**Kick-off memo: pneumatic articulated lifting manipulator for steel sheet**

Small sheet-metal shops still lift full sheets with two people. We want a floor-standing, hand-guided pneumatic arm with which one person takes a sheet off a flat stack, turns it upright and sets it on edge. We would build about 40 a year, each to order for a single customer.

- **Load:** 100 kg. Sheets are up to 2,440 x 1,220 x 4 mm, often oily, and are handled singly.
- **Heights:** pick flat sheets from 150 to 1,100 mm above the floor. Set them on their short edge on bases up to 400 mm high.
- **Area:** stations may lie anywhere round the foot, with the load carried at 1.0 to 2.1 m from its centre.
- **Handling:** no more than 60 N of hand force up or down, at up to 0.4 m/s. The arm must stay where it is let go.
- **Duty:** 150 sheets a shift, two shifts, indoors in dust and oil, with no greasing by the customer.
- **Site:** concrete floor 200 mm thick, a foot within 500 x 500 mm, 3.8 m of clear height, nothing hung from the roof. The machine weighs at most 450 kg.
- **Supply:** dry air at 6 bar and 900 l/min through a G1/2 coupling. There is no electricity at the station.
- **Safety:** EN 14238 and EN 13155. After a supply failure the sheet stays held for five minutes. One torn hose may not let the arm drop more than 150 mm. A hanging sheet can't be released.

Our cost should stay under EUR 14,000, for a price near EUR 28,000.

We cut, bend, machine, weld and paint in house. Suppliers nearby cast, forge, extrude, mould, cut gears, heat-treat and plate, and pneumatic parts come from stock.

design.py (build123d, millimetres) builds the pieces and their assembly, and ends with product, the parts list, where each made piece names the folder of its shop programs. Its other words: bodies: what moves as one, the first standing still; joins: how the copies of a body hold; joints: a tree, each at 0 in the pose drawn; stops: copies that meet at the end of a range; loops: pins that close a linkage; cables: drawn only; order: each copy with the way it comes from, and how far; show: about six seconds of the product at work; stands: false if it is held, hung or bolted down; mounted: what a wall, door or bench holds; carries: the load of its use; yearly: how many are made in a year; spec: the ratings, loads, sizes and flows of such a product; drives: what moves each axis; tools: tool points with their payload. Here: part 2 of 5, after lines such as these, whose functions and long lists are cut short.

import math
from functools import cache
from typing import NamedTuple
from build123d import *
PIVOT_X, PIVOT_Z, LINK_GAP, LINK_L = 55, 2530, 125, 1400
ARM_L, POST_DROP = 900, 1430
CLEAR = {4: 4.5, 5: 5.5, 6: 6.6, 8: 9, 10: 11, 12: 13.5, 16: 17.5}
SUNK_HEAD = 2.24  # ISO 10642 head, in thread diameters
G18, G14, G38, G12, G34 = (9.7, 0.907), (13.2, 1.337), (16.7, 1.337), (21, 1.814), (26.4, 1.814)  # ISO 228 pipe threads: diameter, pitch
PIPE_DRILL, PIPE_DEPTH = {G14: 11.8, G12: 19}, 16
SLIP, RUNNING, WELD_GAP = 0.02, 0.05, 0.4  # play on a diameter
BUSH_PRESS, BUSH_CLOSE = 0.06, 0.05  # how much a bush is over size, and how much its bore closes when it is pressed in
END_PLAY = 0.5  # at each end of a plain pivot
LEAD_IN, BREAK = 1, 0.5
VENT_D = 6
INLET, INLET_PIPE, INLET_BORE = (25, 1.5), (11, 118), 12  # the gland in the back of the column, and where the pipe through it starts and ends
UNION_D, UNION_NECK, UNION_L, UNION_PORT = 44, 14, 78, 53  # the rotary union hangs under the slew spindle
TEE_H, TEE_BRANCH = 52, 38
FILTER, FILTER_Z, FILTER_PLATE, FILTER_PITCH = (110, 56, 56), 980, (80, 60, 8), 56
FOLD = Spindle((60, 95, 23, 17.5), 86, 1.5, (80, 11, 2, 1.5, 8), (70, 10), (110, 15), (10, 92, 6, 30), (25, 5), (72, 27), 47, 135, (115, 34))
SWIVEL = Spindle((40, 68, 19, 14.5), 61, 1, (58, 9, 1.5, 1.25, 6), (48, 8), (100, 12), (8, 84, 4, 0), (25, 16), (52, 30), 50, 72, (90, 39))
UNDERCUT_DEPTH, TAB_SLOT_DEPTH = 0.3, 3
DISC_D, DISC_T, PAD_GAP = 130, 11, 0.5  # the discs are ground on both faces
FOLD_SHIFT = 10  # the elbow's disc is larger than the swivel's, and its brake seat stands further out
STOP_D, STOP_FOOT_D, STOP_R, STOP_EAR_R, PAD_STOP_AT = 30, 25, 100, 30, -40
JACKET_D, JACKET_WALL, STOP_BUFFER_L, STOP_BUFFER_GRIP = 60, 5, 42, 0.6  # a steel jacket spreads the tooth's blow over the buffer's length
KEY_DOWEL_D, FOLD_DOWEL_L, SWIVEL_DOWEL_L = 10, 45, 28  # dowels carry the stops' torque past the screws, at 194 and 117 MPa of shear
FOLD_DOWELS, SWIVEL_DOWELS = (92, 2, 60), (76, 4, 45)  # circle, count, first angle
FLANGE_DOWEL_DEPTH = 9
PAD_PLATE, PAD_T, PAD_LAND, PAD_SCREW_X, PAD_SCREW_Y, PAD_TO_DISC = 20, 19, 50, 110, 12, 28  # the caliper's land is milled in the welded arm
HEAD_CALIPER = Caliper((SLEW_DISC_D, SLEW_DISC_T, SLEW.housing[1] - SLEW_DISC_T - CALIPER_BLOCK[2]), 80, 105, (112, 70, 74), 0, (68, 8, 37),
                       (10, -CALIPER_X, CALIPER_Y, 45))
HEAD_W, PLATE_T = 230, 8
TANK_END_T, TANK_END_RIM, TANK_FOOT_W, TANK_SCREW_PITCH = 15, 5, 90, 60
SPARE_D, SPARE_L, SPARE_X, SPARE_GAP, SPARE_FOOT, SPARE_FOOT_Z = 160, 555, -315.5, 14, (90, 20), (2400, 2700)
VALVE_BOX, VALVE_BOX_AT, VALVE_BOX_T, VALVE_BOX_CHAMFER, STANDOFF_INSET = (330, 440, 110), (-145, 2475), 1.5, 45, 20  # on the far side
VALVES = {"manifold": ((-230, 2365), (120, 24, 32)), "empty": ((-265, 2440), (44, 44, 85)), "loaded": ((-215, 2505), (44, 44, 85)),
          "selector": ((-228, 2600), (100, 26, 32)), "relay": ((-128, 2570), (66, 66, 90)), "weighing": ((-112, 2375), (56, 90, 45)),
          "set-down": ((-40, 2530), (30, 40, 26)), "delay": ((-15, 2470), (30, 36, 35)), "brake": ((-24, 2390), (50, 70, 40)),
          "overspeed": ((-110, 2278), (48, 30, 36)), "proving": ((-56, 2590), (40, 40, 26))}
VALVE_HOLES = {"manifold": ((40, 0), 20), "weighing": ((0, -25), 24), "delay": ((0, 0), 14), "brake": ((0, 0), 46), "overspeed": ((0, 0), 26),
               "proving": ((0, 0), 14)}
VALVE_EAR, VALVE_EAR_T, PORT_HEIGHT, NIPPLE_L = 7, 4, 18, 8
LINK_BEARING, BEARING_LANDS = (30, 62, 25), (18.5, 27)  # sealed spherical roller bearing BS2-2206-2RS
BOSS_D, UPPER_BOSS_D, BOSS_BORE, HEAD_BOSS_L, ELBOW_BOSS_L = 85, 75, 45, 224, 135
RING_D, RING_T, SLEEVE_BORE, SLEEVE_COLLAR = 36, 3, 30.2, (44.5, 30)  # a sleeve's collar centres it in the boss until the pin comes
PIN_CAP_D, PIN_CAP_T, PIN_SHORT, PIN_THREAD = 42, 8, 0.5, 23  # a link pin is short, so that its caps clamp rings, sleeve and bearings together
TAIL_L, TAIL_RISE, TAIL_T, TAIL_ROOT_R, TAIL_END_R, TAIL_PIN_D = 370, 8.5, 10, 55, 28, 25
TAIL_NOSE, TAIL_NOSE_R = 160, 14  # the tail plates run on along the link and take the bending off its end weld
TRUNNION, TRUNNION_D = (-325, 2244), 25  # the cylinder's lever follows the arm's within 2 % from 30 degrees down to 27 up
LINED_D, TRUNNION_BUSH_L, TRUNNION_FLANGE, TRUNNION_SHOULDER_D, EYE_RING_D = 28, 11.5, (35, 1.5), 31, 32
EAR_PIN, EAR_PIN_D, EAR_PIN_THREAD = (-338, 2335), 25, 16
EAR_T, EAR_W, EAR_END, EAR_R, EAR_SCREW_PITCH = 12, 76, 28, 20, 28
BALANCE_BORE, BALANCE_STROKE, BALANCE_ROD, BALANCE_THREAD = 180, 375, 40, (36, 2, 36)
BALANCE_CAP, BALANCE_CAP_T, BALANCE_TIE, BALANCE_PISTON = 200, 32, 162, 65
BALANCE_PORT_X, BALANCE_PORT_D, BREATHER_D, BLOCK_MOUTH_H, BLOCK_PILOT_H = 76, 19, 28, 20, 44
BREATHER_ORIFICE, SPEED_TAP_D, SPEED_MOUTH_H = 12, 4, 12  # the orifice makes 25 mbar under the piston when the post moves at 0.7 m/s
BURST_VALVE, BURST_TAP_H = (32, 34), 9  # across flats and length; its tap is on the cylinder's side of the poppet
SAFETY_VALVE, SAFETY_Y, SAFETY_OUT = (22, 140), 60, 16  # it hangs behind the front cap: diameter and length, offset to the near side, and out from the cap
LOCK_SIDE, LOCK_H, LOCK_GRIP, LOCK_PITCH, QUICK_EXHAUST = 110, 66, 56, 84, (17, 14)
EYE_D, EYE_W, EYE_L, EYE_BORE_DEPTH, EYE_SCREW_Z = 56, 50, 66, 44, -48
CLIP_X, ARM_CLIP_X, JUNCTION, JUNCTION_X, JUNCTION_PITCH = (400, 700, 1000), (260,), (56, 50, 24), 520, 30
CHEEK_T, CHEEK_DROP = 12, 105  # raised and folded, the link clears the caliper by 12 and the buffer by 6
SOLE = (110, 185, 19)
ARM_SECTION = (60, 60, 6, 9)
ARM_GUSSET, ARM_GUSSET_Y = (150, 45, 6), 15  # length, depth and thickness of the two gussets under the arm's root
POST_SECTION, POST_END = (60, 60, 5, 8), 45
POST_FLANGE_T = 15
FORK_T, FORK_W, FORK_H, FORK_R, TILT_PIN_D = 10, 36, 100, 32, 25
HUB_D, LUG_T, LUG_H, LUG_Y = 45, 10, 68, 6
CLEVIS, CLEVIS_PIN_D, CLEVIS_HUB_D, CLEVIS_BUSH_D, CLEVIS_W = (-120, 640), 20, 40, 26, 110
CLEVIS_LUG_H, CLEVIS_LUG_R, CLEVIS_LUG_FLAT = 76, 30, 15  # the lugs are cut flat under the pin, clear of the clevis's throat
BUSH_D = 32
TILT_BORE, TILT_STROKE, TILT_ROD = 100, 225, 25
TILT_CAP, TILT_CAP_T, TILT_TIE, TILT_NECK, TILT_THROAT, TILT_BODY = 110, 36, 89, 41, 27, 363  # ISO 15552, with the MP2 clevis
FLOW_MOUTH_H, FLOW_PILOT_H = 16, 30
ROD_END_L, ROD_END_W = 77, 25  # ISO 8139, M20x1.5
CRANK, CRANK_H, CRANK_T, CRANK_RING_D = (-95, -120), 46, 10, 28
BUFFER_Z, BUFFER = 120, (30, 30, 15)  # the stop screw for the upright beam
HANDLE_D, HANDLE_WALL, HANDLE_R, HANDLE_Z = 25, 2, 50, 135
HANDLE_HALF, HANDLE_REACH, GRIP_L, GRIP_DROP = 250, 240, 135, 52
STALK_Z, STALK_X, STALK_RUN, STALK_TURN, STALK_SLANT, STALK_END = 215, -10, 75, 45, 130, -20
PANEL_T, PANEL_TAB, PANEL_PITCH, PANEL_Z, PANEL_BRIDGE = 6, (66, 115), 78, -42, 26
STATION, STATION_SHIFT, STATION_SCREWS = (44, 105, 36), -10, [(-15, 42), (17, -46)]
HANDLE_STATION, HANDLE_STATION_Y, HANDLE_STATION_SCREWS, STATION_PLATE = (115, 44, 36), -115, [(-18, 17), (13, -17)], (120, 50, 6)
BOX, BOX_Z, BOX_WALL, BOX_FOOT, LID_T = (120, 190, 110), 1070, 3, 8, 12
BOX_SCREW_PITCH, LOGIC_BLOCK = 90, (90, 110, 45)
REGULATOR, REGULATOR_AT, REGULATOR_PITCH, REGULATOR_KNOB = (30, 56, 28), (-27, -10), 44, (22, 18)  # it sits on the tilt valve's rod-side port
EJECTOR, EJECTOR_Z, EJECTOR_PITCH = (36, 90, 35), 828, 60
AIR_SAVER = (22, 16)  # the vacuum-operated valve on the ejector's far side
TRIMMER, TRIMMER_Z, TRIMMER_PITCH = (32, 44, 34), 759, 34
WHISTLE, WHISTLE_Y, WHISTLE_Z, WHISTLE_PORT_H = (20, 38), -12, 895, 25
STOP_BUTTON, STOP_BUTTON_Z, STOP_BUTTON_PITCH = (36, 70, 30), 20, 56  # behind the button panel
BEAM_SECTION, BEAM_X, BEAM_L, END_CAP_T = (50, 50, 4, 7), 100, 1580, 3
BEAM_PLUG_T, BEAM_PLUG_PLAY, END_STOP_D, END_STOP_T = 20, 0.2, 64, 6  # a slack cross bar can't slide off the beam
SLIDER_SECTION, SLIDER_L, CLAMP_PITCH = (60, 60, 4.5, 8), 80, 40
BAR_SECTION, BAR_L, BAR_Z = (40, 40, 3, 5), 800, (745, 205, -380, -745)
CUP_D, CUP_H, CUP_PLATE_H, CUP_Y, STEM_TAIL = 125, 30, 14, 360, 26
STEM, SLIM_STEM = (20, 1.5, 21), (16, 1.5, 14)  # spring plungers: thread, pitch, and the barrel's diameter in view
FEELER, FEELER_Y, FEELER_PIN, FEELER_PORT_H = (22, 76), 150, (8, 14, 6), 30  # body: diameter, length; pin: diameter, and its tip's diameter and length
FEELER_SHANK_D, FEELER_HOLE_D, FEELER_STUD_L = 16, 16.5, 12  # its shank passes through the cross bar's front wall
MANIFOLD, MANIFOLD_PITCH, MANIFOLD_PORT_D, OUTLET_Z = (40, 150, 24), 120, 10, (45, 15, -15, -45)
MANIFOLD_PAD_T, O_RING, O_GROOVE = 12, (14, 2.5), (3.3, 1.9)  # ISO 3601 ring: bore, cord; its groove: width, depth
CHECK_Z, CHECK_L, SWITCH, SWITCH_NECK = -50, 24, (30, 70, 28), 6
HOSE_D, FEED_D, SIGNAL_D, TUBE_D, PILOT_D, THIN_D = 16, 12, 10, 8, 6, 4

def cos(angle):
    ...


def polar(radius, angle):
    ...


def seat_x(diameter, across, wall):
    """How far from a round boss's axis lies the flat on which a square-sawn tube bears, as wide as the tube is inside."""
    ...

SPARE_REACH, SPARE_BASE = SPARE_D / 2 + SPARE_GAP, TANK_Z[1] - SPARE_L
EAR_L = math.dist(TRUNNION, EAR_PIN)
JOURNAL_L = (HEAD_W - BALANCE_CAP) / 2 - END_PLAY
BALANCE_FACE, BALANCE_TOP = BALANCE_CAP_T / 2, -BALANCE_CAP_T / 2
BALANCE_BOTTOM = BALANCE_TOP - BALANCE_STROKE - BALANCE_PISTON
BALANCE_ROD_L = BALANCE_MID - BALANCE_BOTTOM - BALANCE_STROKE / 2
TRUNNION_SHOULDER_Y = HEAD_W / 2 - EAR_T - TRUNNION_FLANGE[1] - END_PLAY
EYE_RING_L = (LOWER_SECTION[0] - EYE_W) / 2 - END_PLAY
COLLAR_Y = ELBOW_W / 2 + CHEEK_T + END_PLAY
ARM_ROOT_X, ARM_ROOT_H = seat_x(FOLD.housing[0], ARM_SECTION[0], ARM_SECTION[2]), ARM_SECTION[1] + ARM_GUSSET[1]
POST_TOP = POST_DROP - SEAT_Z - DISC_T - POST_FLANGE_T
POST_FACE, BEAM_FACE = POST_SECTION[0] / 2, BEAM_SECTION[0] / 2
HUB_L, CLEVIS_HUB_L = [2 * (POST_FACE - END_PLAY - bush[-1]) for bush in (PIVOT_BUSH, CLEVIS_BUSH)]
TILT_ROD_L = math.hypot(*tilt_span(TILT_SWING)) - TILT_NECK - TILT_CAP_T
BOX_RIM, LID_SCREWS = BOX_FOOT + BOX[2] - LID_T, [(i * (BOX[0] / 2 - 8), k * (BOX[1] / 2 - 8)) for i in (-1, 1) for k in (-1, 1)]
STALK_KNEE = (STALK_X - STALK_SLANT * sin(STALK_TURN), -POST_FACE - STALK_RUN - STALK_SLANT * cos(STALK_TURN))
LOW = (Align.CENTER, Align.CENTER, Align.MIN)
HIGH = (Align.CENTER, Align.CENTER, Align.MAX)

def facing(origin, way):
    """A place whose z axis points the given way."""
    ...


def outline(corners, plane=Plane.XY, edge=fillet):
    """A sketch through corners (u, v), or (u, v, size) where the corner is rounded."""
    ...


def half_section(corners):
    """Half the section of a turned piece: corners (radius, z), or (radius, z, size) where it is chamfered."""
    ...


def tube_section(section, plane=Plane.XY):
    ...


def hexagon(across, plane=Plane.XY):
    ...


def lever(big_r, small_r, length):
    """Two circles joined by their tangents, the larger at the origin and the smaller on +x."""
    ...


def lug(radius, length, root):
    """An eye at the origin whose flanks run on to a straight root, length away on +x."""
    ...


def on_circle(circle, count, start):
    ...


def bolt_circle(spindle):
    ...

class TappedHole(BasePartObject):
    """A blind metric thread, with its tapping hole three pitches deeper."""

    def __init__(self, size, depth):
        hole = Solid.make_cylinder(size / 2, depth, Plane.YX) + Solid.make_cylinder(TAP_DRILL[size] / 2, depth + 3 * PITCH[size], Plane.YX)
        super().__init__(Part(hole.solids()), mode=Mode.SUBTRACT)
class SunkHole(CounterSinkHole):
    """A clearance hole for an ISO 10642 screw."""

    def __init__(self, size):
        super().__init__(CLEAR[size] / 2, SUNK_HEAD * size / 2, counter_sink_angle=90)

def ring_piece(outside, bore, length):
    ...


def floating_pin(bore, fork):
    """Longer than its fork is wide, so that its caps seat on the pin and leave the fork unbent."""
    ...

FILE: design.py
@cache
def make_pin_collar():
    """A pin cap whose spigot goes through the cheek and bears on the bearing's inner ring, so that the fork goes on with room to spare."""
    spigot, bore, end = (RING_D - SLIP) / 2, LINK_BEARING[0] / 2, ELBOW_BOSS_L / 2 - COLLAR_Y
    with BuildPart() as part:
        revolve(half_section([(0, 0), (bore, 0), (bore, end, BREAK), (spigot, end, BREAK), (spigot, 0), (PIN_CAP_D / 2, 0), (PIN_CAP_D / 2, PIN_CAP_T, LEAD_IN),
                              (0, PIN_CAP_T)]))
        with Locations((0, 0, PIN_CAP_T)):
            SunkHole(10)
    return part.part


@cache
def make_tail_plate():
    with BuildPart() as part:
        with BuildSketch():
            add(lever(TAIL_ROOT_R, TAIL_END_R, TAIL_L))
            add(lever(TAIL_ROOT_R, TAIL_NOSE_R, TAIL_NOSE), rotation=180 + TAIL_RISE)
        extrude(amount=TAIL_T)
        Hole((BOSS_D + WELD_GAP) / 2)
        with Locations((TAIL_L, 0)):
            Hole(TAIL_PIN_D / 2)
    return part.part


def make_rod_eye():
    """Screws onto the piston rod, where a set screw locks it; the origin is the centre of the eye."""
    r, thread = EYE_D / 2, BALANCE_THREAD[0] / 2
    with BuildPart() as part:
        Sphere(r)
        revolve(half_section([(0, 0), (r, 0), (r, -EYE_L, LEAD_IN), (0, -EYE_L)]))
        with Locations(facing((0, 0, -EYE_L), (0, 0, -1))):
            Hole(thread, EYE_BORE_DEPTH)
        Box(2 * EYE_D, EYE_W, 3 * EYE_L, mode=Mode.INTERSECT)
        with Locations(facing((0, 0, 0), (0, 1, 0))):
            Hole(LINED_D / 2)
        with Locations(facing((-r, 0, EYE_SCREW_Z), (-1, 0, 0))):
            Hole(8 / 2, r - thread + 2)
    return part.part


@cache
def make_trunnion_ear():
    """Pinned and screwed inside a side plate; x runs up from the trunnion to the ear pin, and z into the head."""
    with BuildPart() as part:
        with BuildSketch():
            with Locations((EAR_L / 2, 0)):
                RectangleRounded(EAR_L + 2 * EAR_END, EAR_W, EAR_R)
        extrude(amount=EAR_T)
        Hole(LINED_D / 2)
        with Locations((EAR_L, 0)):
            Hole(EAR_PIN_D / 2)
        with Locations((EAR_L / 2, 0, EAR_T)), GridLocations(0, EAR_SCREW_PITCH, 1, 2):
            SunkHole(10)
    return part.part


@cache
def make_ear_pin():
    """It takes the cylinder's pull from the ear into the side plate; z = 0 is under its head."""
    shank, end = (EAR_PIN_D - SLIP) / 2, PIN_SHORT - PLATE_T - EAR_T
    with BuildPart() as part:
        revolve(half_section([(0, end), (shank, end, LEAD_IN), (shank, 0), (PIN_CAP_D / 2, 0), (PIN_CAP_D / 2, PIN_CAP_T, LEAD_IN), (0, PIN_CAP_T)]))
        with Locations(facing((0, 0, end), (0, 0, -1))):
            TappedHole(10, EAR_PIN_THREAD)
    return part.part


@cache
def make_eye_ring():
    """One on each side of the rod eye fills the tail's fork."""
    return ring_piece(EYE_RING_D, TAIL_PIN_D + 0.2, EYE_RING_L)


# ================================================================ made pieces: elbow and outer arm
@cache
def make_cheek():
    """x runs down from the upper pin."""
    with BuildPart() as part:
        extrude(lug(BOSS_D / 2, LINK_GAP + CHEEK_DROP, BOSS_D), CHEEK_T)
        with Locations((0, 0), (LINK_GAP, 0)):
            Hole(RING_D / 2)
    return part.part


def make_elbow_sole():
    with BuildPart() as part:
        with BuildSketch():
            RectangleRounded(*SOLE[:2], 10)
        extrude(amount=SOLE[2])
        Hole(FOLD.spigot[0] / 2)
        with Locations(*on_circle(*FOLD_DOWELS)):
            Hole((KEY_DOWEL_D - SLIP) / 2)
        with Locations(*bolt_circle(FOLD)):
            Hole(CLEAR[FOLD.bolts[0]] / 2)
    return part.part


def make_arm_tube():
    width, _, wall, _ = ARM_SECTION
    start, end = ARM_ROOT_X, ARM_L - seat_x(SWIVEL.housing[0], width, wall)
    with BuildPart() as part:
        extrude(tube_section(ARM_SECTION, Plane.YZ.offset(start)), end - start)
        with Locations(*[facing((x, -width / 2, 0), (0, -1, 0)) for x in (*ARM_CLIP_X, JUNCTION_X - JUNCTION_PITCH / 2, JUNCTION_X + JUNCTION_PITCH / 2)]):
            Hole(5 / 2, wall + 2)
        with Locations(facing((ARM_L / 2, 0, -width / 2), (0, 0, -1))):
            Hole(VENT_D / 2, wall + 2)
        with Locations(*[facing((x, k * PAD_SCREW_Y, side * width / 2), (0, 0, side))
                         for x, side in ((FOLD_SHIFT + PAD_SCREW_X, 1), (ARM_L - PAD_SCREW_X, -1)) for k in (-1, 1)]):
            Hole(CLEAR[8] / 2, wall + 2)  # run-out for the brake seats' threads
    return part.part


@cache
def make_arm_gusset():
    """The origin is the corner between housing and tube, where it is cut back for their weld."""
    length, depth, t = ARM_GUSSET
    with BuildPart() as part:
        extrude(outline([(0, -t), (0, -depth), (t, -depth), (length, -t), (length, 0), (t, 0)]), t)
    return part.part


# ================================================================ made pieces: post and handle
def make_post():
    """The origin is on the tilt axis."""
    rear = [z + k * pitch / 2 for z, pitch in ((BOX_Z, BOX_SCREW_PITCH), (EJECTOR_Z, EJECTOR_PITCH), (TRIMMER_Z, TRIMMER_PITCH)) for k in (-1, 1)]
    with BuildPart() as part:
        extrude(tube_section(POST_SECTION, Plane.XY.offset(POST_END)), POST_TOP - POST_END)
        with Locations(*[facing((-POST_FACE, 0, z), (-1, 0, 0)) for z in rear]):
            Hole(5 / 2, POST_SECTION[2] + 2)
        with Locations(facing((-POST_FACE, WHISTLE_Y, WHISTLE_Z), (-1, 0, 0))):
            Hole(6 / 2, POST_SECTION[2] + 2)
        with Locations(facing((POST_FACE, 0, BUFFER_Z), (1, 0, 0))):
            Hole(CLEAR[12] / 2, POST_SECTION[2] + 2)  # room for the stop screw to be set
    return part.part


def make_post_flange():
    with BuildPart() as part:
        Cylinder(SWIVEL.flange[0] / 2, POST_FLANGE_T, align=LOW)
        Hole(SWIVEL.spigot[0] / 2)
        with Locations((0, 0, POST_FLANGE_T)), Locations(*on_circle(*SWIVEL_DOWELS)):
            Hole((KEY_DOWEL_D - SLIP) / 2, FLANGE_DOWEL_DEPTH + 1)
        with Locations(*bolt_circle(SWIVEL)):
            Hole(CLEAR[SWIVEL.bolts[0]] / 2)
    return part.part


def lug_piece(radius, length, root, thickness, bore):
    with BuildPart() as part:
        extrude(lug(radius, length, root), thickness)
        Hole(bore / 2)
    return part.part


@cache
def make_fork_plate():
    return lug_piece(FORK_R, FORK_H, FORK_W, FORK_T, TILT_PIN_D)


@cache
def make_clevis_lug():
    """The cylinder pushes up, into the lug's full half."""
    length = -CLEVIS[0] - POST_FACE
    with BuildPart() as part:
        add(lug_piece(CLEVIS_LUG_R, length, CLEVIS_LUG_H, LUG_T, CLEVIS_HUB_D + WELD_GAP))
        split(bisect_by=Plane.ZX.offset(-CLEVIS_LUG_FLAT))
    return part.part


def make_clevis_hub():
    return ring_piece(CLEVIS_HUB_D, CLEVIS_BUSH_D, CLEVIS_HUB_L)


def make_clevis_pin():
    return floating_pin(CLEVIS_PIN_D, CLEVIS_W)


def make_tilt_pin():
    return floating_pin(TILT_PIN_D, 2 * (POST_FACE + FORK_T))


def make_stop_block():
    with BuildPart() as part:
        with BuildSketch():
            RectangleRounded(*BUFFER[:2], 3)
        extrude(amount=BUFFER[2])
        Hole(12 / 2)
    return part.part


def handlebar_path():
    x, (run, drop) = -POST_FACE - HANDLE_D / 2, polar(GRIP_L, GRIP_DROP)
    near = [(-HANDLE_REACH - run, -HANDLE_HALF, -drop), (-HANDLE_REACH, -HANDLE_HALF, 0), (x, -HANDLE_HALF, 0)]
    return near + [(x, -y, z) for x, y, z in reversed(near)]


def stalk_path():
    return [(STALK_X, -POST_FACE, 0), (STALK_X, -POST_FACE - STALK_RUN, 0), (*STALK_KNEE, 0), (*STALK_KNEE, STALK_END - STALK_Z)]


def bent_tube(corners):
    with BuildPart() as part:
        with BuildLine() as path:
            FilletPolyline(*corners, radius=HANDLE_R)
        with BuildSketch(Plane(corners[0], z_dir=Vector(corners[1]) - Vector(corners[0]))):
            Circle(HANDLE_D / 2)
            Circle(HANDLE_D / 2 - HANDLE_WALL, mode=Mode.SUBTRACT)
        sweep(path=path.wire())
    return part.part


def make_handlebar():
    return bent_tube(handlebar_path())


def make_control_stalk():
    return bent_tube(stalk_path())


def make_button_panel():
    """Two tabs and a bridge; the origin is the middle of the tab that is welded to the stalk."""
    tabs = [(0, 0), (-PANEL_PITCH, 0)]
    with BuildPart() as part:
        with BuildSketch():
            with Locations(*tabs):
                RectangleRounded(*PANEL_TAB, 5)
            with Locations((-PANEL_PITCH / 2, 0)):
                Rectangle(PANEL_PITCH, PANEL_BRIDGE)
        extrude(amount=PANEL_T)
        with Locations(*tabs), Locations((STATION_SHIFT, 0)), Locations(*STATION_SCREWS):
            Hole(4 / 2)
        with Locations((STATION_SHIFT - PANEL_PITCH, STOP_BUTTON_Z)), GridLocations(0, STOP_BUTTON_PITCH, 1, 2):
            Hole(5 / 2)
    return part.part


def make_station_plate():
    with BuildPart() as part:
        with BuildSketch():
            RectangleRounded(*STATION_PLATE[:2], 5)
        extrude(amount=STATION_PLATE[2])
        with Locations(*HANDLE_STATION_SCREWS):
            Hole(4 / 2)
    return part.part


# ================================================================ made pieces: beam
def make_beam():
    """Closed at both ends, it is also the vacuum reserve of 2.7 litres."""
    with BuildPart() as part:
        extrude(tube_section(BEAM_SECTION), BEAM_L / 2 - END_CAP_T, both=True)
        with Locations(facing((0, 0, 0), (0, 1, 0))):
            Hole(MANIFOLD_PORT_D / 2)
    return part.part


@cache
def make_manifold_pad():
    """Welded tight all round on the beam; its threads are blind, so that no air gets past the O-ring."""
    with BuildPart() as part:
        with BuildSketch():
            RectangleRounded(BEAM_SECTION[0] - 2 * BEAM_SECTION[3], MANIFOLD[1], 3)
        extrude(amount=MANIFOLD_PAD_T)
        Hole(MANIFOLD_PORT_D / 2)
        with Locations((0, 0, MANIFOLD_PAD_T)), GridLocations(0, MANIFOLD_PITCH, 1, 2):
            TappedHole(5, 7.5)
    return part.part


@cache
def make_beam_cap():
    """A plug, welded tight in the beam's end; its thread for the end stop is blind."""
    width, height, wall, radius = BEAM_SECTION
    with BuildPart() as part:
        with BuildSketch():
            RectangleRounded(width - 2 * wall - BEAM_PLUG_PLAY, height - 2 * wall - BEAM_PLUG_PLAY, radius - wall)
        extrude(amount=BEAM_PLUG_T)
        with Locations((0, 0, BEAM_PLUG_T)):
            TappedHole(8, 12)
    return part.part


@cache
def make_end_stop():
    with BuildPart() as part:
        Cylinder(END_STOP_D / 2, END_STOP_T, align=LOW)
        with Locations((0, 0, END_STOP_T)):
            SunkHole(8)
    return part.part


@cache
def make_bar_cap():
    """Sits back from the tube's faces, so that the weld stays inside them."""
    width, height, wall, radius = BAR_SECTION
    with BuildPart() as part:
        with BuildSketch():
            RectangleRounded(width - wall, height - wall, radius - wall / 2)
        extrude(amount=END_CAP_T)
    return part.part


@cache
def make_pivot_lug():
    return lug_piece(LUG_H / 2, BEAM_X - BEAM_FACE, LUG_H, LUG_T, HUB_D + WELD_GAP)


def make_pivot_hub():
    return ring_piece(HUB_D, BUSH_D, HUB_L)


@cache
def make_crank_plate():
    return lug_piece(CRANK_H / 2, BEAM_X + 12 - CRANK[0], CRANK_H, CRANK_T, CLEVIS_PIN_D)


def make_crank_pin():
    return floating_pin(CLEVIS_PIN_D, 2 * (BEAM_FACE + CRANK_T))


@cache
def make_crank_ring():
    return ring_piece(CRANK_RING_D, CLEVIS_PIN_D + 0.2, BEAM_FACE - ROD_END_W / 2 - END_PLAY)


@cache
def make_slider():
    with BuildPart() as part:
        extrude(tube_section(SLIDER_SECTION), SLIDER_L / 2, both=True)
        with Locations(*[facing((-SLIDER_SECTION[0] / 2, 0, k * CLAMP_PITCH / 2), (-1, 0, 0)) for k in (-1, 1)]):
            Hole(CLEAR[10] / 2, SLIDER_SECTION[2] + 2)
    return part.part


def bar_piece(stem):
    with BuildPart() as part:
        extrude(tube_section(BAR_SECTION, Plane.XZ), BAR_L / 2 - END_CAP_T, both=True)
        with Locations(*[facing((0, k * CUP_Y, 0), (1, 0, 0)) for k in (-1, 1)]):
            Hole(stem[0] / 2 + 0.25)
    return part.part


@cache
def make_cross_bar():
    """All three are drilled alike, so that any of them takes the feeler valve."""
    with BuildPart() as part:
        add(bar_piece(STEM))
        with Locations(facing((BAR_SECTION[0] / 2, FEELER_Y, 0), (1, 0, 0))):
            Hole(CLEAR[10] / 2)
            Hole(FEELER_HOLE_D / 2, BAR_SECTION[0] / 2)
    return part.part


def make_foot_bar():
    return bar_piece(SLIM_STEM)


# ================================================================ bought pieces: fasteners
KEY = {4: 3, 5: 4, 6: 5, 8: 6, 10: 8, 12: 10, 16: 14}
HEAD_D = {4: 7, 5: 8.5, 6: 10, 8: 13, 10: 16, 12: 18, 16: 24}


@cache
def make_socket_screw(d, length):
    head = HEAD_D[d] / 2
    with BuildPart() as part:
        revolve(half_section([(0, -length), (d / 2, -length, BREAK), (d / 2, 0), (head, 0), (head, d, d / 10), (0, d)]))
        extrude(hexagon(KEY[d], Plane.XY.offset(d)), -0.55 * d, mode=Mode.SUBTRACT)
    return part.part


@cache
def make_sunk_screw(d, length):
    head = SUNK_HEAD * d / 2
    with BuildPart() as part:
        revolve(half_section([(0, -length), (d / 2, -length, BREAK), (d / 2, d / 2 - head), (head, 0), (0, 0)]))
        extrude(hexagon(0.62 * d), -0.44 * d, mode=Mode.SUBTRACT)
    return part.part


@cache
def make_button_screw(d, length):
    head, height = {5: (4.75, 2.75), 6: (5.25, 3.3)}[d]
    with BuildPart() as part:
        revolve(outline([(0, -length), (d / 2, -length), (d / 2, 0), (head, 0), (head, height, height - BREAK), (0, height)], Plane.XZ))
        extrude(hexagon(d - 2, Plane.XY.offset(height)), -0.6 * height, mode=Mode.SUBTRACT)
    return part.part


@cache
def make_set_screw(d, length):
    with BuildPart() as part:
        revolve(half_section([(0, -length), (d / 2, -length, 0.6), (d / 2, 0), (0, 0)]))
        extrude(hexagon(d / 2), -0.4 * d, mode=Mode.SUBTRACT)
    return part.part


def make_hex_bolt(d, length, across, height):
    with BuildPart() as part:
        revolve(half_section([(0, -length), (d / 2, -length, BREAK), (d / 2, 0), (0, 0)]))
        extrude(hexagon(across), height)
    return part.part


@cache
def make_nut(d, across, height):
    with BuildPart() as part:
        extrude(hexagon(across), height)
        corner = across / 2 / cos(30)
        revolve(half_section([(d / 2, 0), (corner, 0, across / 16), (corner, height, across / 16), (d / 2, height)]), mode=Mode.INTERSECT)
    return part.part


@cache
def make_washer(bore, outside, thickness):
    with BuildPart() as part:
        Cylinder(outside / 2, thickness, align=LOW)
        Hole(bore / 2)
    return part.part


@cache
def make_stud(d, length):
    with BuildPart() as part:
        Cylinder(d / 2, length, align=LOW)
        chamfer(part.edges().filter_by(GeomType.CIRCLE), LEAD_IN)
    return part.part


@cache
def make_standoff():
    length = VALVE_BOX[2] - VALVE_BOX_T
    with BuildPart() as part:
        extrude(hexagon(10), length)
        Cylinder(6 / 2, 8, align=HIGH)
        with Locations((0, 0, length)):
            Hole(6 / 2, 14)
    return part.part


@cache
def make_hose_clip(hose_d=HOSE_D):
    """A P-clip; its tab lies on z = 0 and the hose runs along x, below the screw."""
    r, drop = hose_d / 2 + 0.5, hose_d / 2 + 9
    with BuildPart() as part:
        with BuildSketch(Plane.YZ):
            with Locations((-drop, r + 2)):
                Circle(r + 2)
            with Locations((-drop, 0)):
                Rectangle(drop + 8, 2, align=Align.MIN)
            with Locations((-drop, r + 2)):
                Circle(r, mode=Mode.SUBTRACT)
        extrude(amount=7, both=True)
        Hole(CLEAR[5] / 2)
    return part.part


# ================================================================ bought pieces: bearings and seals
def raceway(spindle):
    """Radii of a cup's raceway at its back and at its mouth."""
    return spindle.bearing[1] / 2 - 6, spindle.bearing[1] / 2 - 2.5


@cache
def make_cup_ring(spindle):
    """z = 0 is the back, which bears on the housing's shoulder."""
    _, outside, _, width = spindle.bearing
    back, mouth = raceway(spindle)
    with BuildPart() as part:
        revolve(half_section([(back, 0), (outside / 2, 0, LEAD_IN), (outside / 2, width), (mouth, width)]))
    return part.part


@cache
def make_cone_ring(spindle):
    """The cone with its rollers and cage, as it lies in the cup."""
    bore, _, width, cup_w = spindle.bearing
    back, mouth = raceway(spindle)
    with BuildPart() as part:
        revolve(half_section([(bore / 2, 0, BREAK), (back - SLIP, 0), (mouth - SLIP, cup_w), (mouth - 1, width - 2), (bore / 2 + 7, width - 2),
                              (bore / 2 + 7, width), (bore / 2, width, spindle.undercut)]))
    return part.part


def make_lip_seal(spindle):
    (shaft, width), outside = spindle.seal, spindle.bearing[1] / 2
    r = shaft / 2
    with BuildPart() as part:
        revolve(half_section([(r + 1, 0), (outside, 0), (outside, width, BREAK), (outside - 2, width), (outside - 2, 2), (r + 3, 2), (r + 3, width - 1),
                              (r + 1, width - 1), (r, width - 2), (r, width - 3), (r + 1, width - 4)]))
    return part.part


def make_locknut(spindle):
    outside, thickness, _, _, tab = spindle.nut
    with BuildPart() as part:
        revolve(half_section([(spindle.bearing[0] / 2, 0), (outside / 2, 0), (outside / 2, thickness, 2), (spindle.bearing[0] / 2, thickness)]))
        with PolarLocations(outside / 2, 4):
            Box(5, tab, thickness, align=LOW, mode=Mode.SUBTRACT)
    return part.part


def make_lock_washer(spindle):
    """One tab lies in the spindle's slot, another is bent up into the nut."""
    (outside, _, _, thickness, tab), r = spindle.nut, spindle.bearing[0] / 2
    with BuildPart() as part:
        Cylinder(outside / 2, thickness, align=LOW)
        Hole(r + 0.1)
        with Locations((r, 0)):
            Box(2 * TAB_SLOT_DEPTH - 1, tab - 0.2, thickness, align=LOW)
        with Locations((1.5 - outside / 2, 0)):
            Box(thickness, tab - 0.5, 6, align=LOW)
    return part.part


@cache
def make_link_bearing_outer():
    """The outer ring with the rollers and both seals."""
    (_, outside, width), (inner, outer) = LINK_BEARING, BEARING_LANDS
    with BuildPart() as part:
        revolve(half_section([(inner, BREAK), (outer, BREAK), (outer, 0), (outside / 2, 0, LEAD_IN), (outside / 2, width, LEAD_IN), (outer, width),
                              (outer, width - BREAK), (inner, width - BREAK)]))
    return part.part


@cache
def make_link_bearing_inner():
    bore, _, width = LINK_BEARING
    with BuildPart() as part:
        revolve(half_section([(bore / 2, 0, LEAD_IN), (BEARING_LANDS[0] - SLIP, 0), (BEARING_LANDS[0] - SLIP, width), (bore / 2, width, LEAD_IN)]))
    return part.part


def bush_piece(bore, outside, length, flange_d=0, flange_t=0):
    """A bronze bush of this length in all; z = 0 is under its flange, and its shank points to -z."""
    r, end = (outside + BUSH_PRESS) / 2, flange_t - length
    flange = [(flange_d / 2, 0), (flange_d / 2, flange_t)] if flange_t else []
    with BuildPart() as part:
        revolve(half_section([(bore / 2, end, 0.3), (r, end, 0.3), (r, 0), *flange, (bore / 2, flange_t, 0.3)]))
    return part.part


@cache
def make_bush(sizes):
    return bush_piece(*sizes)


@cache
def make_trunnion_bush():
    """Its flange guides the trunnion's shoulder."""
    return bush_piece(TRUNNION_D + BUSH_CLOSE, LINED_D, TRUNNION_BUSH_L, *TRUNNION_FLANGE)


def make_eye_bush():
    return bush_piece(TAIL_PIN_D + BUSH_CLOSE, LINED_D, EYE_W)


# ================================================================ bought pieces: cylinders and brakes
SAFETY_PORT = Plane((-BALANCE_CAP / 2, SAFETY_Y, 0), (0, 0, -1), (-1, 0, 0)).location
SPEED_PORT = Plane((0, -BALANCE_CAP / 2, BALANCE_BOTTOM - BALANCE_CAP_T / 2), (0, 0, 1), (0, -1, 0)).location


def make_balance_barrel():
    """Barrel, caps and tie rods; the origin is on the axis of the front cap's ISO 15552 MT1 trunnion."""
    ends = [Plane.XY.offset(BALANCE_FACE), Plane.YX.offset(BALANCE_CAP_T - BALANCE_BOTTOM)]
    with BuildPart() as part:
        with BuildSketch(*ends):
            RectangleRounded(BALANCE_CAP, BALANCE_CAP, 14)
        extrude(amount=-BALANCE_CAP_T)
        with BuildSketch(Plane.XY.offset(BALANCE_BOTTOM)):
            Circle(BALANCE_BORE / 2 + 5)
            Circle(BALANCE_BORE / 2, mode=Mode.SUBTRACT)
            with GridLocations(BALANCE_TIE, BALANCE_TIE, 2, 2):
                Circle(8)
        extrude(amount=BALANCE_TOP - BALANCE_BOTTOM)
        with BuildSketch(*ends):
            with GridLocations(BALANCE_TIE, BALANCE_TIE, 2, 2):
                RegularPolygon(12, 6, major_radius=False)
        extrude(amount=13)
        with Locations(*ends), GridLocations(BALANCE_TIE, BALANCE_TIE, 2, 2):
            Cylinder(8, 15, align=LOW)
        with Locations(facing((0, -HEAD_W / 2 + END_PLAY, 0), (0, 1, 0))):
            add(make_stud(TRUNNION_D - RUNNING, BALANCE_CAP + 2 * JOURNAL_L))
        Cylinder(TRUNNION_SHOULDER_D / 2, 2 * TRUNNION_SHOULDER_Y, rotation=(90, 0, 0))
        with Locations(ends[0]):
            Hole(BALANCE_ROD / 2, BALANCE_CAP_T + 1)
            with GridLocations(LOCK_PITCH, LOCK_PITCH, 2, 2):
                Hole(10 / 2, 22)
            with Locations((BALANCE_PORT_X, 0)):
                Hole(G34[0] / 2, PIPE_DEPTH + 2)
                Hole(BALANCE_PORT_D / 2, BALANCE_CAP_T + 1)
        with Locations(ends[1]):
            Hole(BREATHER_D / 2, BALANCE_CAP_T + 1)
            Cylinder(BREATHER_D / 2 + 6, 6, align=LOW)  # a flat G1 breather with an orifice, under the piston
            Hole(BREATHER_ORIFICE / 2, 7)
        with Locations(SPEED_PORT):
            Hole(G18[0] / 2, 8)
            Hole(SPEED_TAP_D / 2, BALANCE_CAP / 2)
        with Locations(SAFETY_PORT):
            Hole(G14[0] / 2, PIPE_DEPTH)
    return part.part


def make_safety_valve():
    """An angle valve whose thread points to -z, and whose silencer hangs toward +x."""
    diameter, length = SAFETY_VALVE
    with BuildPart() as part:
        Cylinder(G14[0] / 2, 0.6 * G14[0], align=HIGH)
        extrude(hexagon(17), SAFETY_OUT)
        with Locations(facing((-diameter / 2, 0, SAFETY_OUT), (1, 0, 0))):
            add(make_stud(diameter, length + diameter / 2))
    return part.part


def make_balance_rod():
    """Piston and rod; the origin is the centre of the rod eye."""
    (thread_d, _, thread_l), r, piston = BALANCE_THREAD, (BALANCE_ROD - RUNNING) / 2, BALANCE_BORE / 2 - 0.1
    crown = BALANCE_PISTON - BALANCE_ROD_L
    with BuildPart() as part:
        revolve(half_section([(0, -BALANCE_ROD_L), (piston, -BALANCE_ROD_L, 2), (piston, crown, 2), (r, crown), (r, -EYE_L), (thread_d / 2, -EYE_L),
                              (thread_d / 2, thread_l - EYE_L, 2), (0, thread_l - EYE_L)]))
    return part.part


LOCK_PORT = facing((LOCK_SIDE / 2, -38, LOCK_H - 14), (1, 0, 0))


def make_rod_lock():
    with BuildPart() as part:
        with BuildSketch():
            RectangleRounded(LOCK_SIDE, LOCK_SIDE, 10)
        extrude(amount=LOCK_H)
        Hole(BALANCE_ROD / 2 + 0.1)
        with Locations((0, 0, LOCK_H)), GridLocations(LOCK_PITCH, LOCK_PITCH, 2, 2):
            CounterBoreHole(CLEAR[10] / 2, 8.5, LOCK_H - LOCK_GRIP)
        extrude(hexagon(QUICK_EXHAUST[0], Plane(LOCK_PORT)), QUICK_EXHAUST[1])  # quick exhaust valve
        with Locations(LOCK_PORT * Pos(0, 0, QUICK_EXHAUST[1])):
            Cylinder(PILOT_D / 2 + 3, NIPPLE_L, align=LOW)
    return part.part


def make_tilt_barrel():
    """Barrel and tie rods; like the caps, it hangs below the clevis pin at the origin."""
    with BuildPart() as part:
        with BuildSketch(Plane.XY.offset(-TILT_NECK - TILT_CAP_T)):
            Circle(TILT_BORE / 2 + 3)
            with GridLocations(TILT_TIE, TILT_TIE, 2, 2):
                Circle(5)
            with PolarLocations(TILT_BORE / 2 + 5, 4, 45):
                Rectangle(9, 4)
            Circle(TILT_BORE / 2, mode=Mode.SUBTRACT)
        extrude(amount=2 * TILT_CAP_T - TILT_BODY)
        with Locations((0, 0, -TILT_NECK - TILT_BODY / 2)), GridLocations(TILT_TIE, TILT_TIE, 2, 2):
            Cylinder(5, TILT_BODY - 16)
    return part.part

def tilt_cap(top):
    """A square cap with a G1/2 port toward the operator."""
    with BuildPart() as part:
        with BuildSketch(Plane.XY.offset(top)):
            RectangleRounded(TILT_CAP, TILT_CAP, 10)
        extrude(amount=-TILT_CAP_T)
        with Locations(facing((-TILT_CAP / 2, 0, top - TILT_CAP_T / 2), (-1, 0, 0))):
            Hole(G12[0] / 2, 16)
            Hole(4, 32)
        with GridLocations(TILT_TIE, TILT_TIE, 2, 2):
            Hole(5, TILT_NECK + 2 * TILT_BODY)
    return part.part


def make_tilt_rear_cap():
    gap = POST_FACE
    with BuildPart() as part:
        add(tilt_cap(-TILT_NECK))
        with BuildSketch(Plane.XY.offset(-TILT_NECK)):  # ISO 15552 MP2 clevis: base plate and ears
            RectangleRounded(TILT_CAP, TILT_CAP, 10)
            with GridLocations(TILT_TIE, TILT_TIE, 2, 2):
                Circle(8, mode=Mode.SUBTRACT)
        extrude(amount=TILT_NECK - TILT_THROAT)
        with Locations(*[Plane((0, y, 0), (0, 0, -1), (0, 1, 0)) for y in (gap, -CLEVIS_W / 2)]):
            add(lug_piece(22, TILT_THROAT, 60, CLEVIS_W / 2 - gap, CLEVIS_PIN_D))
        with Locations((-28, 0, -TILT_NECK - TILT_CAP_T)):
            Hole(4, TILT_CAP_T / 2)
    return part.part


def make_tilt_front_cap():
    top = TILT_CAP_T - TILT_NECK - TILT_BODY
    with BuildPart() as part:
        add(tilt_cap(top))
        with Locations((0, 0, top - TILT_CAP_T)):
            Cylinder(22, 12, align=HIGH)
        Hole(TILT_ROD / 2, TILT_NECK + 2 * TILT_BODY)
        with Locations((-28, 0, top)):
            Hole(4, TILT_CAP_T / 2)
    return part.part


def make_tilt_rod():
    """Piston and rod; the origin is the centre of the rod end."""
    r, piston, under = (TILT_ROD - RUNNING) / 2, TILT_BORE / 2 - 0.1, TILT_ROD_L - (TILT_BODY - 2 * TILT_CAP_T - TILT_STROKE)
    with BuildPart() as part:
        revolve(half_section([(0, ROD_END_L - 28), (10, ROD_END_L - 28, LEAD_IN), (10, ROD_END_L + 14), (r, ROD_END_L + 14), (r, under), (piston, under, 2),
                              (piston, TILT_ROD_L, 2), (0, TILT_ROD_L)]))
    return part.part


def make_rod_end():
    with BuildPart() as part:
        revolve(half_section([(0, 15), (9, 15), (14, 32), (14, ROD_END_L - 14), (0, ROD_END_L - 14)]))
        extrude(hexagon(30, Plane.XY.offset(ROD_END_L)), -14)
        with Locations(facing((0, 0, 0), (0, 1, 0))):
            Cylinder(25, 18)
            Cylinder(14, ROD_END_W)
            Hole(CLEVIS_PIN_D / 2)
        with Locations((0, 0, ROD_END_L)):
            Hole(10, 33)
    return part.part


def caliper_port(caliper):
    """The air port: in the side of the slew caliper, clear of the swinging cylinder, and in the thruster's end on the other two."""
    length, width, _ = caliper.body
    end = caliper.nose + length
    return facing((end - 6, -width / 2, 14), (0, -1, 0)) if caliper is HEAD_CALIPER else facing((end + caliper.thruster[1], 0, caliper.thruster[2]), (1, 0, 0))


@cache
def make_caliper(caliper):
    """It stands on z = 0 and straddles a disc whose axis is z."""
    (disc_d, disc_t, near), (length, width, height), (screw, screw_x, screw_y, grip) = caliper.disc, caliper.body, caliper.screws
    nose, throat, rim, far, end = caliper.nose, caliper.throat, disc_d / 2, near + disc_t, caliper.nose + length
    with BuildPart() as part:
        extrude(outline([(nose, 0), (end, 0), (end, height - caliper.back), (throat + 4, height), (nose, height, 4), (nose, far + PAD_GAP), (rim, far + PAD_GAP),
                         (rim, far + 3), (throat, far + 3), (throat, near - 3), (rim, near - 3), (rim, near - PAD_GAP), (nose, near - PAD_GAP)], Plane.XZ),
                width / 2, both=True)
        with Locations(facing((end, 0, caliper.thruster[2]), (1, 0, 0))):
            Cylinder(caliper.thruster[0] / 2, caliper.thruster[1], align=LOW)
        with Locations((screw_x, 0, height)), GridLocations(0, 2 * screw_y, 1, 2):
            CounterBoreHole(CLEAR[screw] / 2, HEAD_D[screw] / 2 + 0.5, height - grip)
        extrude(hexagon(10, Plane((end - 12, width / 2, 14), z_dir=(0, 1, 0))), 6)  # the screw that sets the pads' drag
        with Locations(caliper_port(caliper)):
            Cylinder(PILOT_D / 2 + 3, NIPPLE_L, align=LOW)
    return part.part


# ================================================================ bought pieces: air
def port(size, side, along, height=PORT_HEIGHT):
    """The place of a port in a block that lies on z = 0: side is "+x", "-x", "+y", "-y", "top", or "back" for one that reaches through the far plate."""
    if side == "top":
        return Pos(*along, size[2])
    if side == "back":
        return facing((*along, -PLATE_T), (0, 0, -1))
    way = 1 if side[0] == "+" else -1
    return facing((way * size[0] / 2, along, height), (way, 0, 0)) if side[1] == "x" else facing((along, way * size[1] / 2, height), (0, way, 0))


def air_block(size, ports, screws, screw):
    """The body of a valve, with a push-in fitting in each port (side, place along it, tube, and height if not the usual)."""
    with BuildPart() as part:
        with BuildSketch():
            RectangleRounded(*size[:2], 3)
        extrude(amount=size[2])
        for place in screws:
            with Locations(place):
                Hole(CLEAR[screw] / 2)
        for side, along, tube, *height in ports.values():
            with Locations(port(size, side, along, *height)):
                Cylinder(tube / 2 + 2, NIPPLE_L, align=LOW)
                if side == "back":
                    Cylinder(tube / 2 + 2, PLATE_T, align=HIGH)
    return part.part


VALVE_PORTS = {
    "manifold": {"in": ("back", VALVE_HOLES["manifold"][0], FEED_D), "empty": ("+y", -35, PILOT_D), "loaded": ("+y", 15, PILOT_D), "relay": ("+y", 48, FEED_D),
                 "line": ("-y", 20, TUBE_D), "live": ("top", (45, -4), THIN_D)},
    "empty": {"in": ("-y", 0, PILOT_D), "out": ("+y", 0, PILOT_D), "reset": ("+x", -10, THIN_D, 36)},
    "loaded": {"in": ("-y", 0, PILOT_D), "out": ("+x", 13, PILOT_D, 38)},
    "selector": {"empty": ("-y", -37, PILOT_D), "loaded": ("-y", 41, PILOT_D, 26), "out": ("+y", 33, PILOT_D, 10), "pilot": ("+y", 13, PILOT_D, 26),
                 "setting": ("top", (38, 4), THIN_D)},
    "relay": {"pilot": ("+y", 0, PILOT_D, 10), "in": ("-y", -21, FEED_D), "out": ("-y", 16, HOSE_D)},
    "weighing": {"in": ("+y", 0, HOSE_D), "out": ("back", VALVE_HOLES["weighing"][0], HOSE_D), "fill": ("+y", -19, PILOT_D, 38), "sense": ("+y", 19, PILOT_D),
                 "memory": ("-x", 30, PILOT_D, 30), "raise": ("+x", 36, PILOT_D), "lower": ("+x", -11, PILOT_D), "reset": ("top", (-18, 15), THIN_D),
                 "select": ("top", (18, 0), THIN_D), "unlocked": ("top", (18, 20), THIN_D), "landed": ("top", (4, 36), THIN_D)},
    "set-down": {"sense": ("-x", -11, PILOT_D), "out": ("-y", 0, PILOT_D, 14), "supply": ("top", (10, 12), THIN_D), "cut": ("top", (-10, -4), THIN_D)},
    "delay": {"in": ("top", (8, 10), THIN_D), "out": ("back", VALVE_HOLES["delay"][0], PILOT_D), "set-down": ("top", (-8, 10), THIN_D),
              "weighing": ("top", (-8, -8), THIN_D)},
    "brake": {"line": ("-y", -6, TUBE_D), "raise": ("-x", 21, PILOT_D), "lower": ("-x", -26, PILOT_D), "landed": ("+y", -16, PILOT_D, 14),
              "select": ("+y", -16, PILOT_D, 32), "hose": ("back", (0, 11), HOSE_D), "slew": ("back", (15, -4), PILOT_D), "live": ("back", (0, -16), PILOT_D),
              "weighing": ("top", (-15, 0), THIN_D), "manifold": ("top", (-15, -26), THIN_D), "lift": ("top", (5, -26), THIN_D)},
    "overspeed": {"in": ("top", (15, 0), THIN_D), "out": ("top", (-10, 0), THIN_D), "block": ("back", (0, 6), PILOT_D), "speed": ("back", (0, -6), PILOT_D)},
    "proving": {"in": ("top", (-12, -12), THIN_D), "out": ("top", (4, 8), THIN_D), "setting": ("top", (-12, 14), THIN_D),
                "cylinder": ("back", VALVE_HOLES["proving"][0], THIN_D)},
}
LOGIC_PORTS = {"hose": ("+y", 0, HOSE_D, 14), "coil": ("-y", 32, HOSE_D, 14), "whistle": ("-y", -WHISTLE_Y, PILOT_D, 14), "ejector": ("-y", -8, TUBE_D, 14),
               "sense": ("-y", -33, SIGNAL_D, 10), "upright": ("-y", -22, TUBE_D, 38), "upright pilot": ("-y", -35, THIN_D, 39),
               "flat pilot": ("-y", -35, THIN_D, 27)}
REGULATOR_PORTS = {"flat": ("-y", 0, TUBE_D, 14)}
EJECTOR_PORTS = {"air": ("+y", -8, TUBE_D, 25), "vacuum": ("-x", 0, TUBE_D)}
TRIMMER_PORTS = {"in": ("-x", 0, TUBE_D), "out": ("+x", 0, TUBE_D)}
STOP_PORTS = {"in": ("-y", 9, PILOT_D), "out": ("-y", -9, PILOT_D)}
HANDLE_PORTS = {"coil": ("+y", -10, HOSE_D), "link": ("+x", 0, FEED_D)}
STATION_PORTS = [{"handle": ("+y", 8, FEED_D), "link": ("-x", 0, FEED_D)},
                 {"link": ("+x", 0, FEED_D), "stop in": ("-y", -9, PILOT_D, 24), "stop out": ("-y", 9, PILOT_D, 24)}]
MANIFOLD_PORTS = [{z: ("+x", side * z, TUBE_D, 12) for z in OUTLET_Z} for side in (1, -1)]
MANIFOLD_INLETS = [port(MANIFOLD, "-x", CHECK_Z, MANIFOLD[2] / 2), Pos(0, 0, MANIFOLD[2])]  # for the check valve and for the vacuum switch
SWITCH_PORTS = {"line": ("-x", 24, SIGNAL_D, 12), "feeler": ("top", (0, -20), PILOT_D)}
JUNCTION_PORTS = {"in": ("-x", -14, HOSE_D, 12), "out": ("+x", 12, HOSE_D, 12), "elbow": ("-x", 16, PILOT_D, 12), "swivel": ("+x", -16, PILOT_D, 12)}
FILTER_PORTS = {"in": ("-x", 0, FEED_D, 34), "out": ("+x", 0, FEED_D, 34)}


def pair(pitch):
    return [(0, pitch / 2), (0, -pitch / 2)]


@cache
def make_valve(name):
    """A valve with two feet; a regulator has a bonnet and a setting knob on its body."""
    (width, height, depth), feet = VALVES[name][1], [(k * (VALVES[name][1][0] / 2 + VALVE_EAR), 0) for k in (-1, 1)]
    body = min(depth, 45)
    with BuildPart() as part:
        add(air_block((width, height, body), VALVE_PORTS[name], [], 5))
        with BuildSketch():
            SlotCenterToCenter(width + 2 * VALVE_EAR, 12)
        extrude(amount=VALVE_EAR_T)
        with Locations(*feet):
            Hole(CLEAR[5] / 2)
        if depth > body:
            revolve(half_section([(0, body), (width / 2 - 2, body), (width / 2 - 2, body + 8), (10, depth - 18), (14, depth - 18), (14, depth, 2), (0, depth)]))
    return part.part


def make_filter():
    """Shut-off valve, filter-regulator and mist separator in one row, with their bowls below."""
    with BuildPart() as part:
        add(air_block(FILTER, FILTER_PORTS, [(k * FILTER_PITCH / 2, 0) for k in (-1, 1)], 6))
        with Locations(*[facing((x, -FILTER[1] / 2, 30), (0, -1, 0)) for x in (-27, 27)]):
            add(make_stud(46, 110))
        with Locations(facing((0, FILTER[1] / 2, 30), (0, 1, 0))):
            add(make_stud(38, 55))
        with Locations((0, 0, FILTER[2])):
            Cylinder(20, 16, align=LOW)  # pressure gauge
    return part.part


@cache
def make_fitting(thread, tube, length):
    """A straight push-in fitting; its thread points to -z."""
    d = thread[0]
    with BuildPart() as part:
        Cylinder(d / 2, 0.6 * d, align=HIGH)
        extrude(hexagon(round(d + 4)), 7)
        Cylinder(tube / 2 + 3, length, align=LOW)
        Hole(tube / 2 - 1.5)
    return part.part


@cache
def make_elbow_fitting(thread, tube, height):
    """A push-in elbow; its thread points to -z and its mouth to +x."""
    d = thread[0]
    with BuildPart() as part:
        Cylinder(d / 2, 0.6 * d, align=HIGH)
        extrude(hexagon(round(d + 4)), 6)
        Cylinder(tube / 2 + 3.5, height + tube / 2 + 4, align=LOW)
        with Locations(facing((0, 0, height), (1, 0, 0))):
            Cylinder(tube / 2 + 2.5, 2 * tube + 4, align=LOW)
    return part.part


BURST_TAP = facing((0, -BURST_VALVE[0] / 2, BURST_TAP_H), (0, -1, 0))


def make_burst_valve():
    """It screws into the cylinder's port and carries the blocking valve; its thread points to -z."""
    across, length = BURST_VALVE
    with BuildPart() as part:
        Cylinder(G34[0] / 2, 0.6 * G34[0], align=HIGH)
        extrude(hexagon(across), length)
        with Locations(BURST_TAP):
            Cylinder(THIN_D / 2 + 2, NIPPLE_L, align=LOW)
        with Locations((0, 0, length)):
            Hole(G34[0] / 2, PIPE_DEPTH + 2)
        Hole(HOSE_D / 2 - 1.5)
    return part.part


def make_blocking_valve():
    """A banjo valve on the cylinder's port; its mouth points to +x, and its pilot port to -y."""
    with BuildPart() as part:
        add(make_elbow_fitting(G34, HOSE_D, BLOCK_MOUTH_H))
        revolve(half_section([(0, 30), (14, 30), (14, BLOCK_PILOT_H + 8, LEAD_IN), (0, BLOCK_PILOT_H + 8)]))
        with Locations(facing((0, 0, BLOCK_PILOT_H), (0, -1, 0))):
            Cylinder(PILOT_D / 2 + 2, 14 + NIPPLE_L, align=LOW)
    return part.part


@cache
def make_flow_valve():
    """A banjo check valve with a needle for each way; its mouth and its pilot port point to +x."""
    with BuildPart() as part:
        add(make_elbow_fitting(G12, TUBE_D, FLOW_MOUTH_H))
        revolve(half_section([(0, 20), (7, 20), (7, 35), (3, 35), (3, 38), (8, 38), (8, 48, 2), (0, 48)]))
        with Locations(facing((0, 0, FLOW_PILOT_H), (1, 0, 0))):
            Cylinder(THIN_D / 2 + 2, 2 * THIN_D + 4, align=LOW)
    return part.part


SPARE_TAPS = [(k * TANK_SCREW_PITCH / 2, -SPARE_REACH, z - SPARE_BASE) for z in SPARE_FOOT_Z for k in (-1, 1)]


def make_second_receiver():
    """It stands on z = 0, with its port on top; its two feet reach across to the side plate, toward -y."""
    width, height = SPARE_FOOT
    with BuildPart() as part:
        Cylinder(SPARE_D / 2, SPARE_L, align=LOW)
        fillet(part.edges().filter_by(GeomType.CIRCLE), 35)
        with Locations(*[(0, -SPARE_REACH / 2, z - SPARE_BASE) for z in SPARE_FOOT_Z]):
            Box(width, SPARE_REACH, height)
        with Locations(*[facing(tap, (0, -1, 0)) for tap in SPARE_TAPS]):
            TappedHole(8, 14)
        with Locations((0, 0, SPARE_L)):
            Hole(G14[0] / 2, PIPE_DEPTH)
    return part.part


def make_rotary_union():
    """The rotor; z = 0 is where it seats on the spindle, and its thread points to -z."""
    with BuildPart() as part:
        Cylinder(G12[0] / 2, 0.6 * G12[0], align=HIGH)
        extrude(hexagon(27), UNION_NECK - 2)
        Cylinder(10, UNION_PORT - 12, align=LOW)
        Hole(INLET_BORE / 2)
    return part.part


def make_union_body():
    """The standing half, with its own bearings and seal; its G3/8 port looks along -y."""
    with BuildPart() as part:
        revolve(half_section([(10 + SLIP, UNION_NECK), (UNION_D / 2, UNION_NECK, 2), (UNION_D / 2, UNION_L, 2), (0, UNION_L), (0, UNION_PORT + 9),
                              (10 + SLIP, UNION_PORT + 9)]))
        with Locations(facing((0, -UNION_D / 2, UNION_PORT), (0, -1, 0))):
            Hole(G38[0] / 2, UNION_D / 2)
    return part.part


def make_inlet_pipe():
    """It feeds the union and keeps its body from turning."""
    with BuildPart() as part:
        add(make_stud(G38[0], INLET_PIPE[1] - INLET_PIPE[0]))
        Hole(INLET_BORE / 2)
    return part.part


def make_inlet_elbow():
    """Screws onto the pipe, whose end is at z = 0; its mouth points to +x."""
    with BuildPart() as part:
        extrude(hexagon(22, Plane.XY.offset(-10)), 14)
        Cylinder(FEED_D / 2 + 3.5, 24, align=LOW)
        with Locations(facing((0, 0, 14), (1, 0, 0))):
            Cylinder(FEED_D / 2 + 2.5, 2 * FEED_D + 4, align=LOW)
        Cylinder(G38[0] / 2, 10, align=HIGH, mode=Mode.SUBTRACT)
    return part.part


def make_spindle_tee():
    """Its branch points to -y."""
    with BuildPart() as part:
        add(make_fitting(G12, FEED_D, TEE_H))
        with Locations(facing((0, -FEED_D / 2, TEE_BRANCH), (0, -1, 0))):
            Cylinder(PILOT_D / 2 + 2, FEED_D, align=LOW)
    return part.part


def make_gland():
    with BuildPart() as part:
        Cylinder(INLET[0] / 2, 9, align=HIGH)
        extrude(hexagon(30), 18)
        revolve(outline([(0, 18), (14, 18), (14, 26, 4), (0, 26)], Plane.XZ))
        Hole(G38[0] / 2 + SLIP)
    return part.part


@cache
def make_grommet(hole, wall):
    """An open rubber grommet for a hole in a wall that stands on z = 0."""
    r, lip = hole / 2, 3
    with BuildPart() as part:
        revolve(outline([(r - 5, -lip, 2), (r + lip, -lip, 2), (r + lip, 0), (r, 0), (r, wall), (r + lip, wall), (r + lip, wall + lip, 2),
                         (r - 5, wall + lip, 2)], Plane.XZ))
    return part.part


@cache
def make_stop_buffer():
    """A sleeve that is pressed into its jacket and stretched over the stop."""
    return make_washer(STOP_D - STOP_BUFFER_GRIP, JACKET_D - 2 * JACKET_WALL + STOP_BUFFER_GRIP, STOP_BUFFER_L)


@cache
def make_tube_plug():
    """Its ribs, 1 mm over the tube's bore, are drawn as they lie in it."""
    r, bore = HANDLE_D / 2, HANDLE_D / 2 - HANDLE_WALL + 0.02
    with BuildPart() as part:
        revolve(outline([(0, 0), (bore - 2, 0), (bore - 2, -12), (bore - 1, -12), (bore, -10), (bore, 0), (r, 0), (r, 4, 3), (0, 4)], Plane.XZ))
    return part.part


def make_coupler():
    with BuildPart() as part:
        revolve(half_section([(0, 0), (6, 0), (6, 18), (12, 18), (12, 52, 2), (9, 52), (9, 70), (0, 70)]))
    return part.part


def make_logic_box():
    """z = 0 is the underside of its feet; x runs across the post and y up it."""
    width, height, depth = BOX
    with BuildPart() as part:
        with BuildSketch(Plane.XY.offset(BOX_FOOT)):
            RectangleRounded(width, height, 6)
        extrude(amount=depth - LID_T)
        with BuildSketch(Plane.XY.offset(BOX_FOOT + BOX_WALL)):
            RectangleRounded(width - 2 * BOX_WALL, height - 2 * BOX_WALL, 3)
            with Locations(*LID_SCREWS):
                Rectangle(14, 14, mode=Mode.SUBTRACT)
        extrude(amount=depth, mode=Mode.SUBTRACT)
        with Locations(*pair(BOX_SCREW_PITCH)):
            Cylinder(12, BOX_FOOT, align=LOW)
            Hole(CLEAR[5] / 2)
        with Locations((0, 0, BOX_RIM)), Locations(*LID_SCREWS):
            Hole(4 / 2, 14)
        for side, along, tube, level in [*LOGIC_PORTS.values(), ("-y", REGULATOR_AT[0], TUBE_D, LOGIC_BLOCK[2] + REGULATOR_PORTS["flat"][-1])]:
            with Locations(port(BOX, side, along, BOX_FOOT + BOX_WALL + level)):
                Hole(tube / 2 + 1, 2 * BOX_WALL)
    return part.part


def make_logic_lid():
    width, height, _ = BOX
    with BuildPart() as part:
        with BuildSketch():
            RectangleRounded(width, height, 6)
        extrude(amount=LID_T)
        fillet(part.edges().group_by(Axis.Z)[-1], 3)
        with BuildSketch():
            RectangleRounded(width - 30, height - 30, 3)
        extrude(amount=LID_T - BOX_WALL, mode=Mode.SUBTRACT)
        with Locations((0, 0, LID_T)), Locations(*LID_SCREWS):
            CounterBoreHole(CLEAR[4] / 2, 4, 5)
    return part.part


def make_logic_block():
    with BuildPart() as part:
        add(air_block(LOGIC_BLOCK, LOGIC_PORTS, pair(BOX_SCREW_PITCH), 5))
        with Locations((*REGULATOR_AT, LOGIC_BLOCK[2])):
            Hole(PILOT_D / 2, 10)
            with Locations(*pair(REGULATOR_PITCH)):
                Hole(4 / 2, 14)
    return part.part


def make_tilt_regulator():
    """The port in its underside meets the tilt valve's."""
    with BuildPart() as part:
        add(air_block(REGULATOR, REGULATOR_PORTS, pair(REGULATOR_PITCH), 4))
        Hole(PILOT_D / 2, 10)
        with Locations((0, 0, REGULATOR[2])):
            add(make_stud(*REGULATOR_KNOB))
    return part.part


def make_ejector():
    with BuildPart() as part:
        add(air_block(EJECTOR, EJECTOR_PORTS, pair(EJECTOR_PITCH), 5))
        with Locations((0, 0, EJECTOR[2])):
            add(make_stud(26, 72))  # silencer
        with Locations(port(EJECTOR, "-x", 26) * Pos(0, 0, -LEAD_IN)):
            add(make_stud(*AIR_SAVER))
    return part.part


def make_trimmer():
    return air_block(TRIMMER, TRIMMER_PORTS, pair(TRIMMER_PITCH), 5)


def make_trimmer_knob():
    with BuildPart() as part:
        revolve(half_section([(0, 0), (5, 0), (5, 8), (11, 8), (11, 34, 3), (0, 34)]))
    return part.part


def make_stop_valve():
    return air_block(STOP_BUTTON, STOP_PORTS, pair(STOP_BUTTON_PITCH), 5)
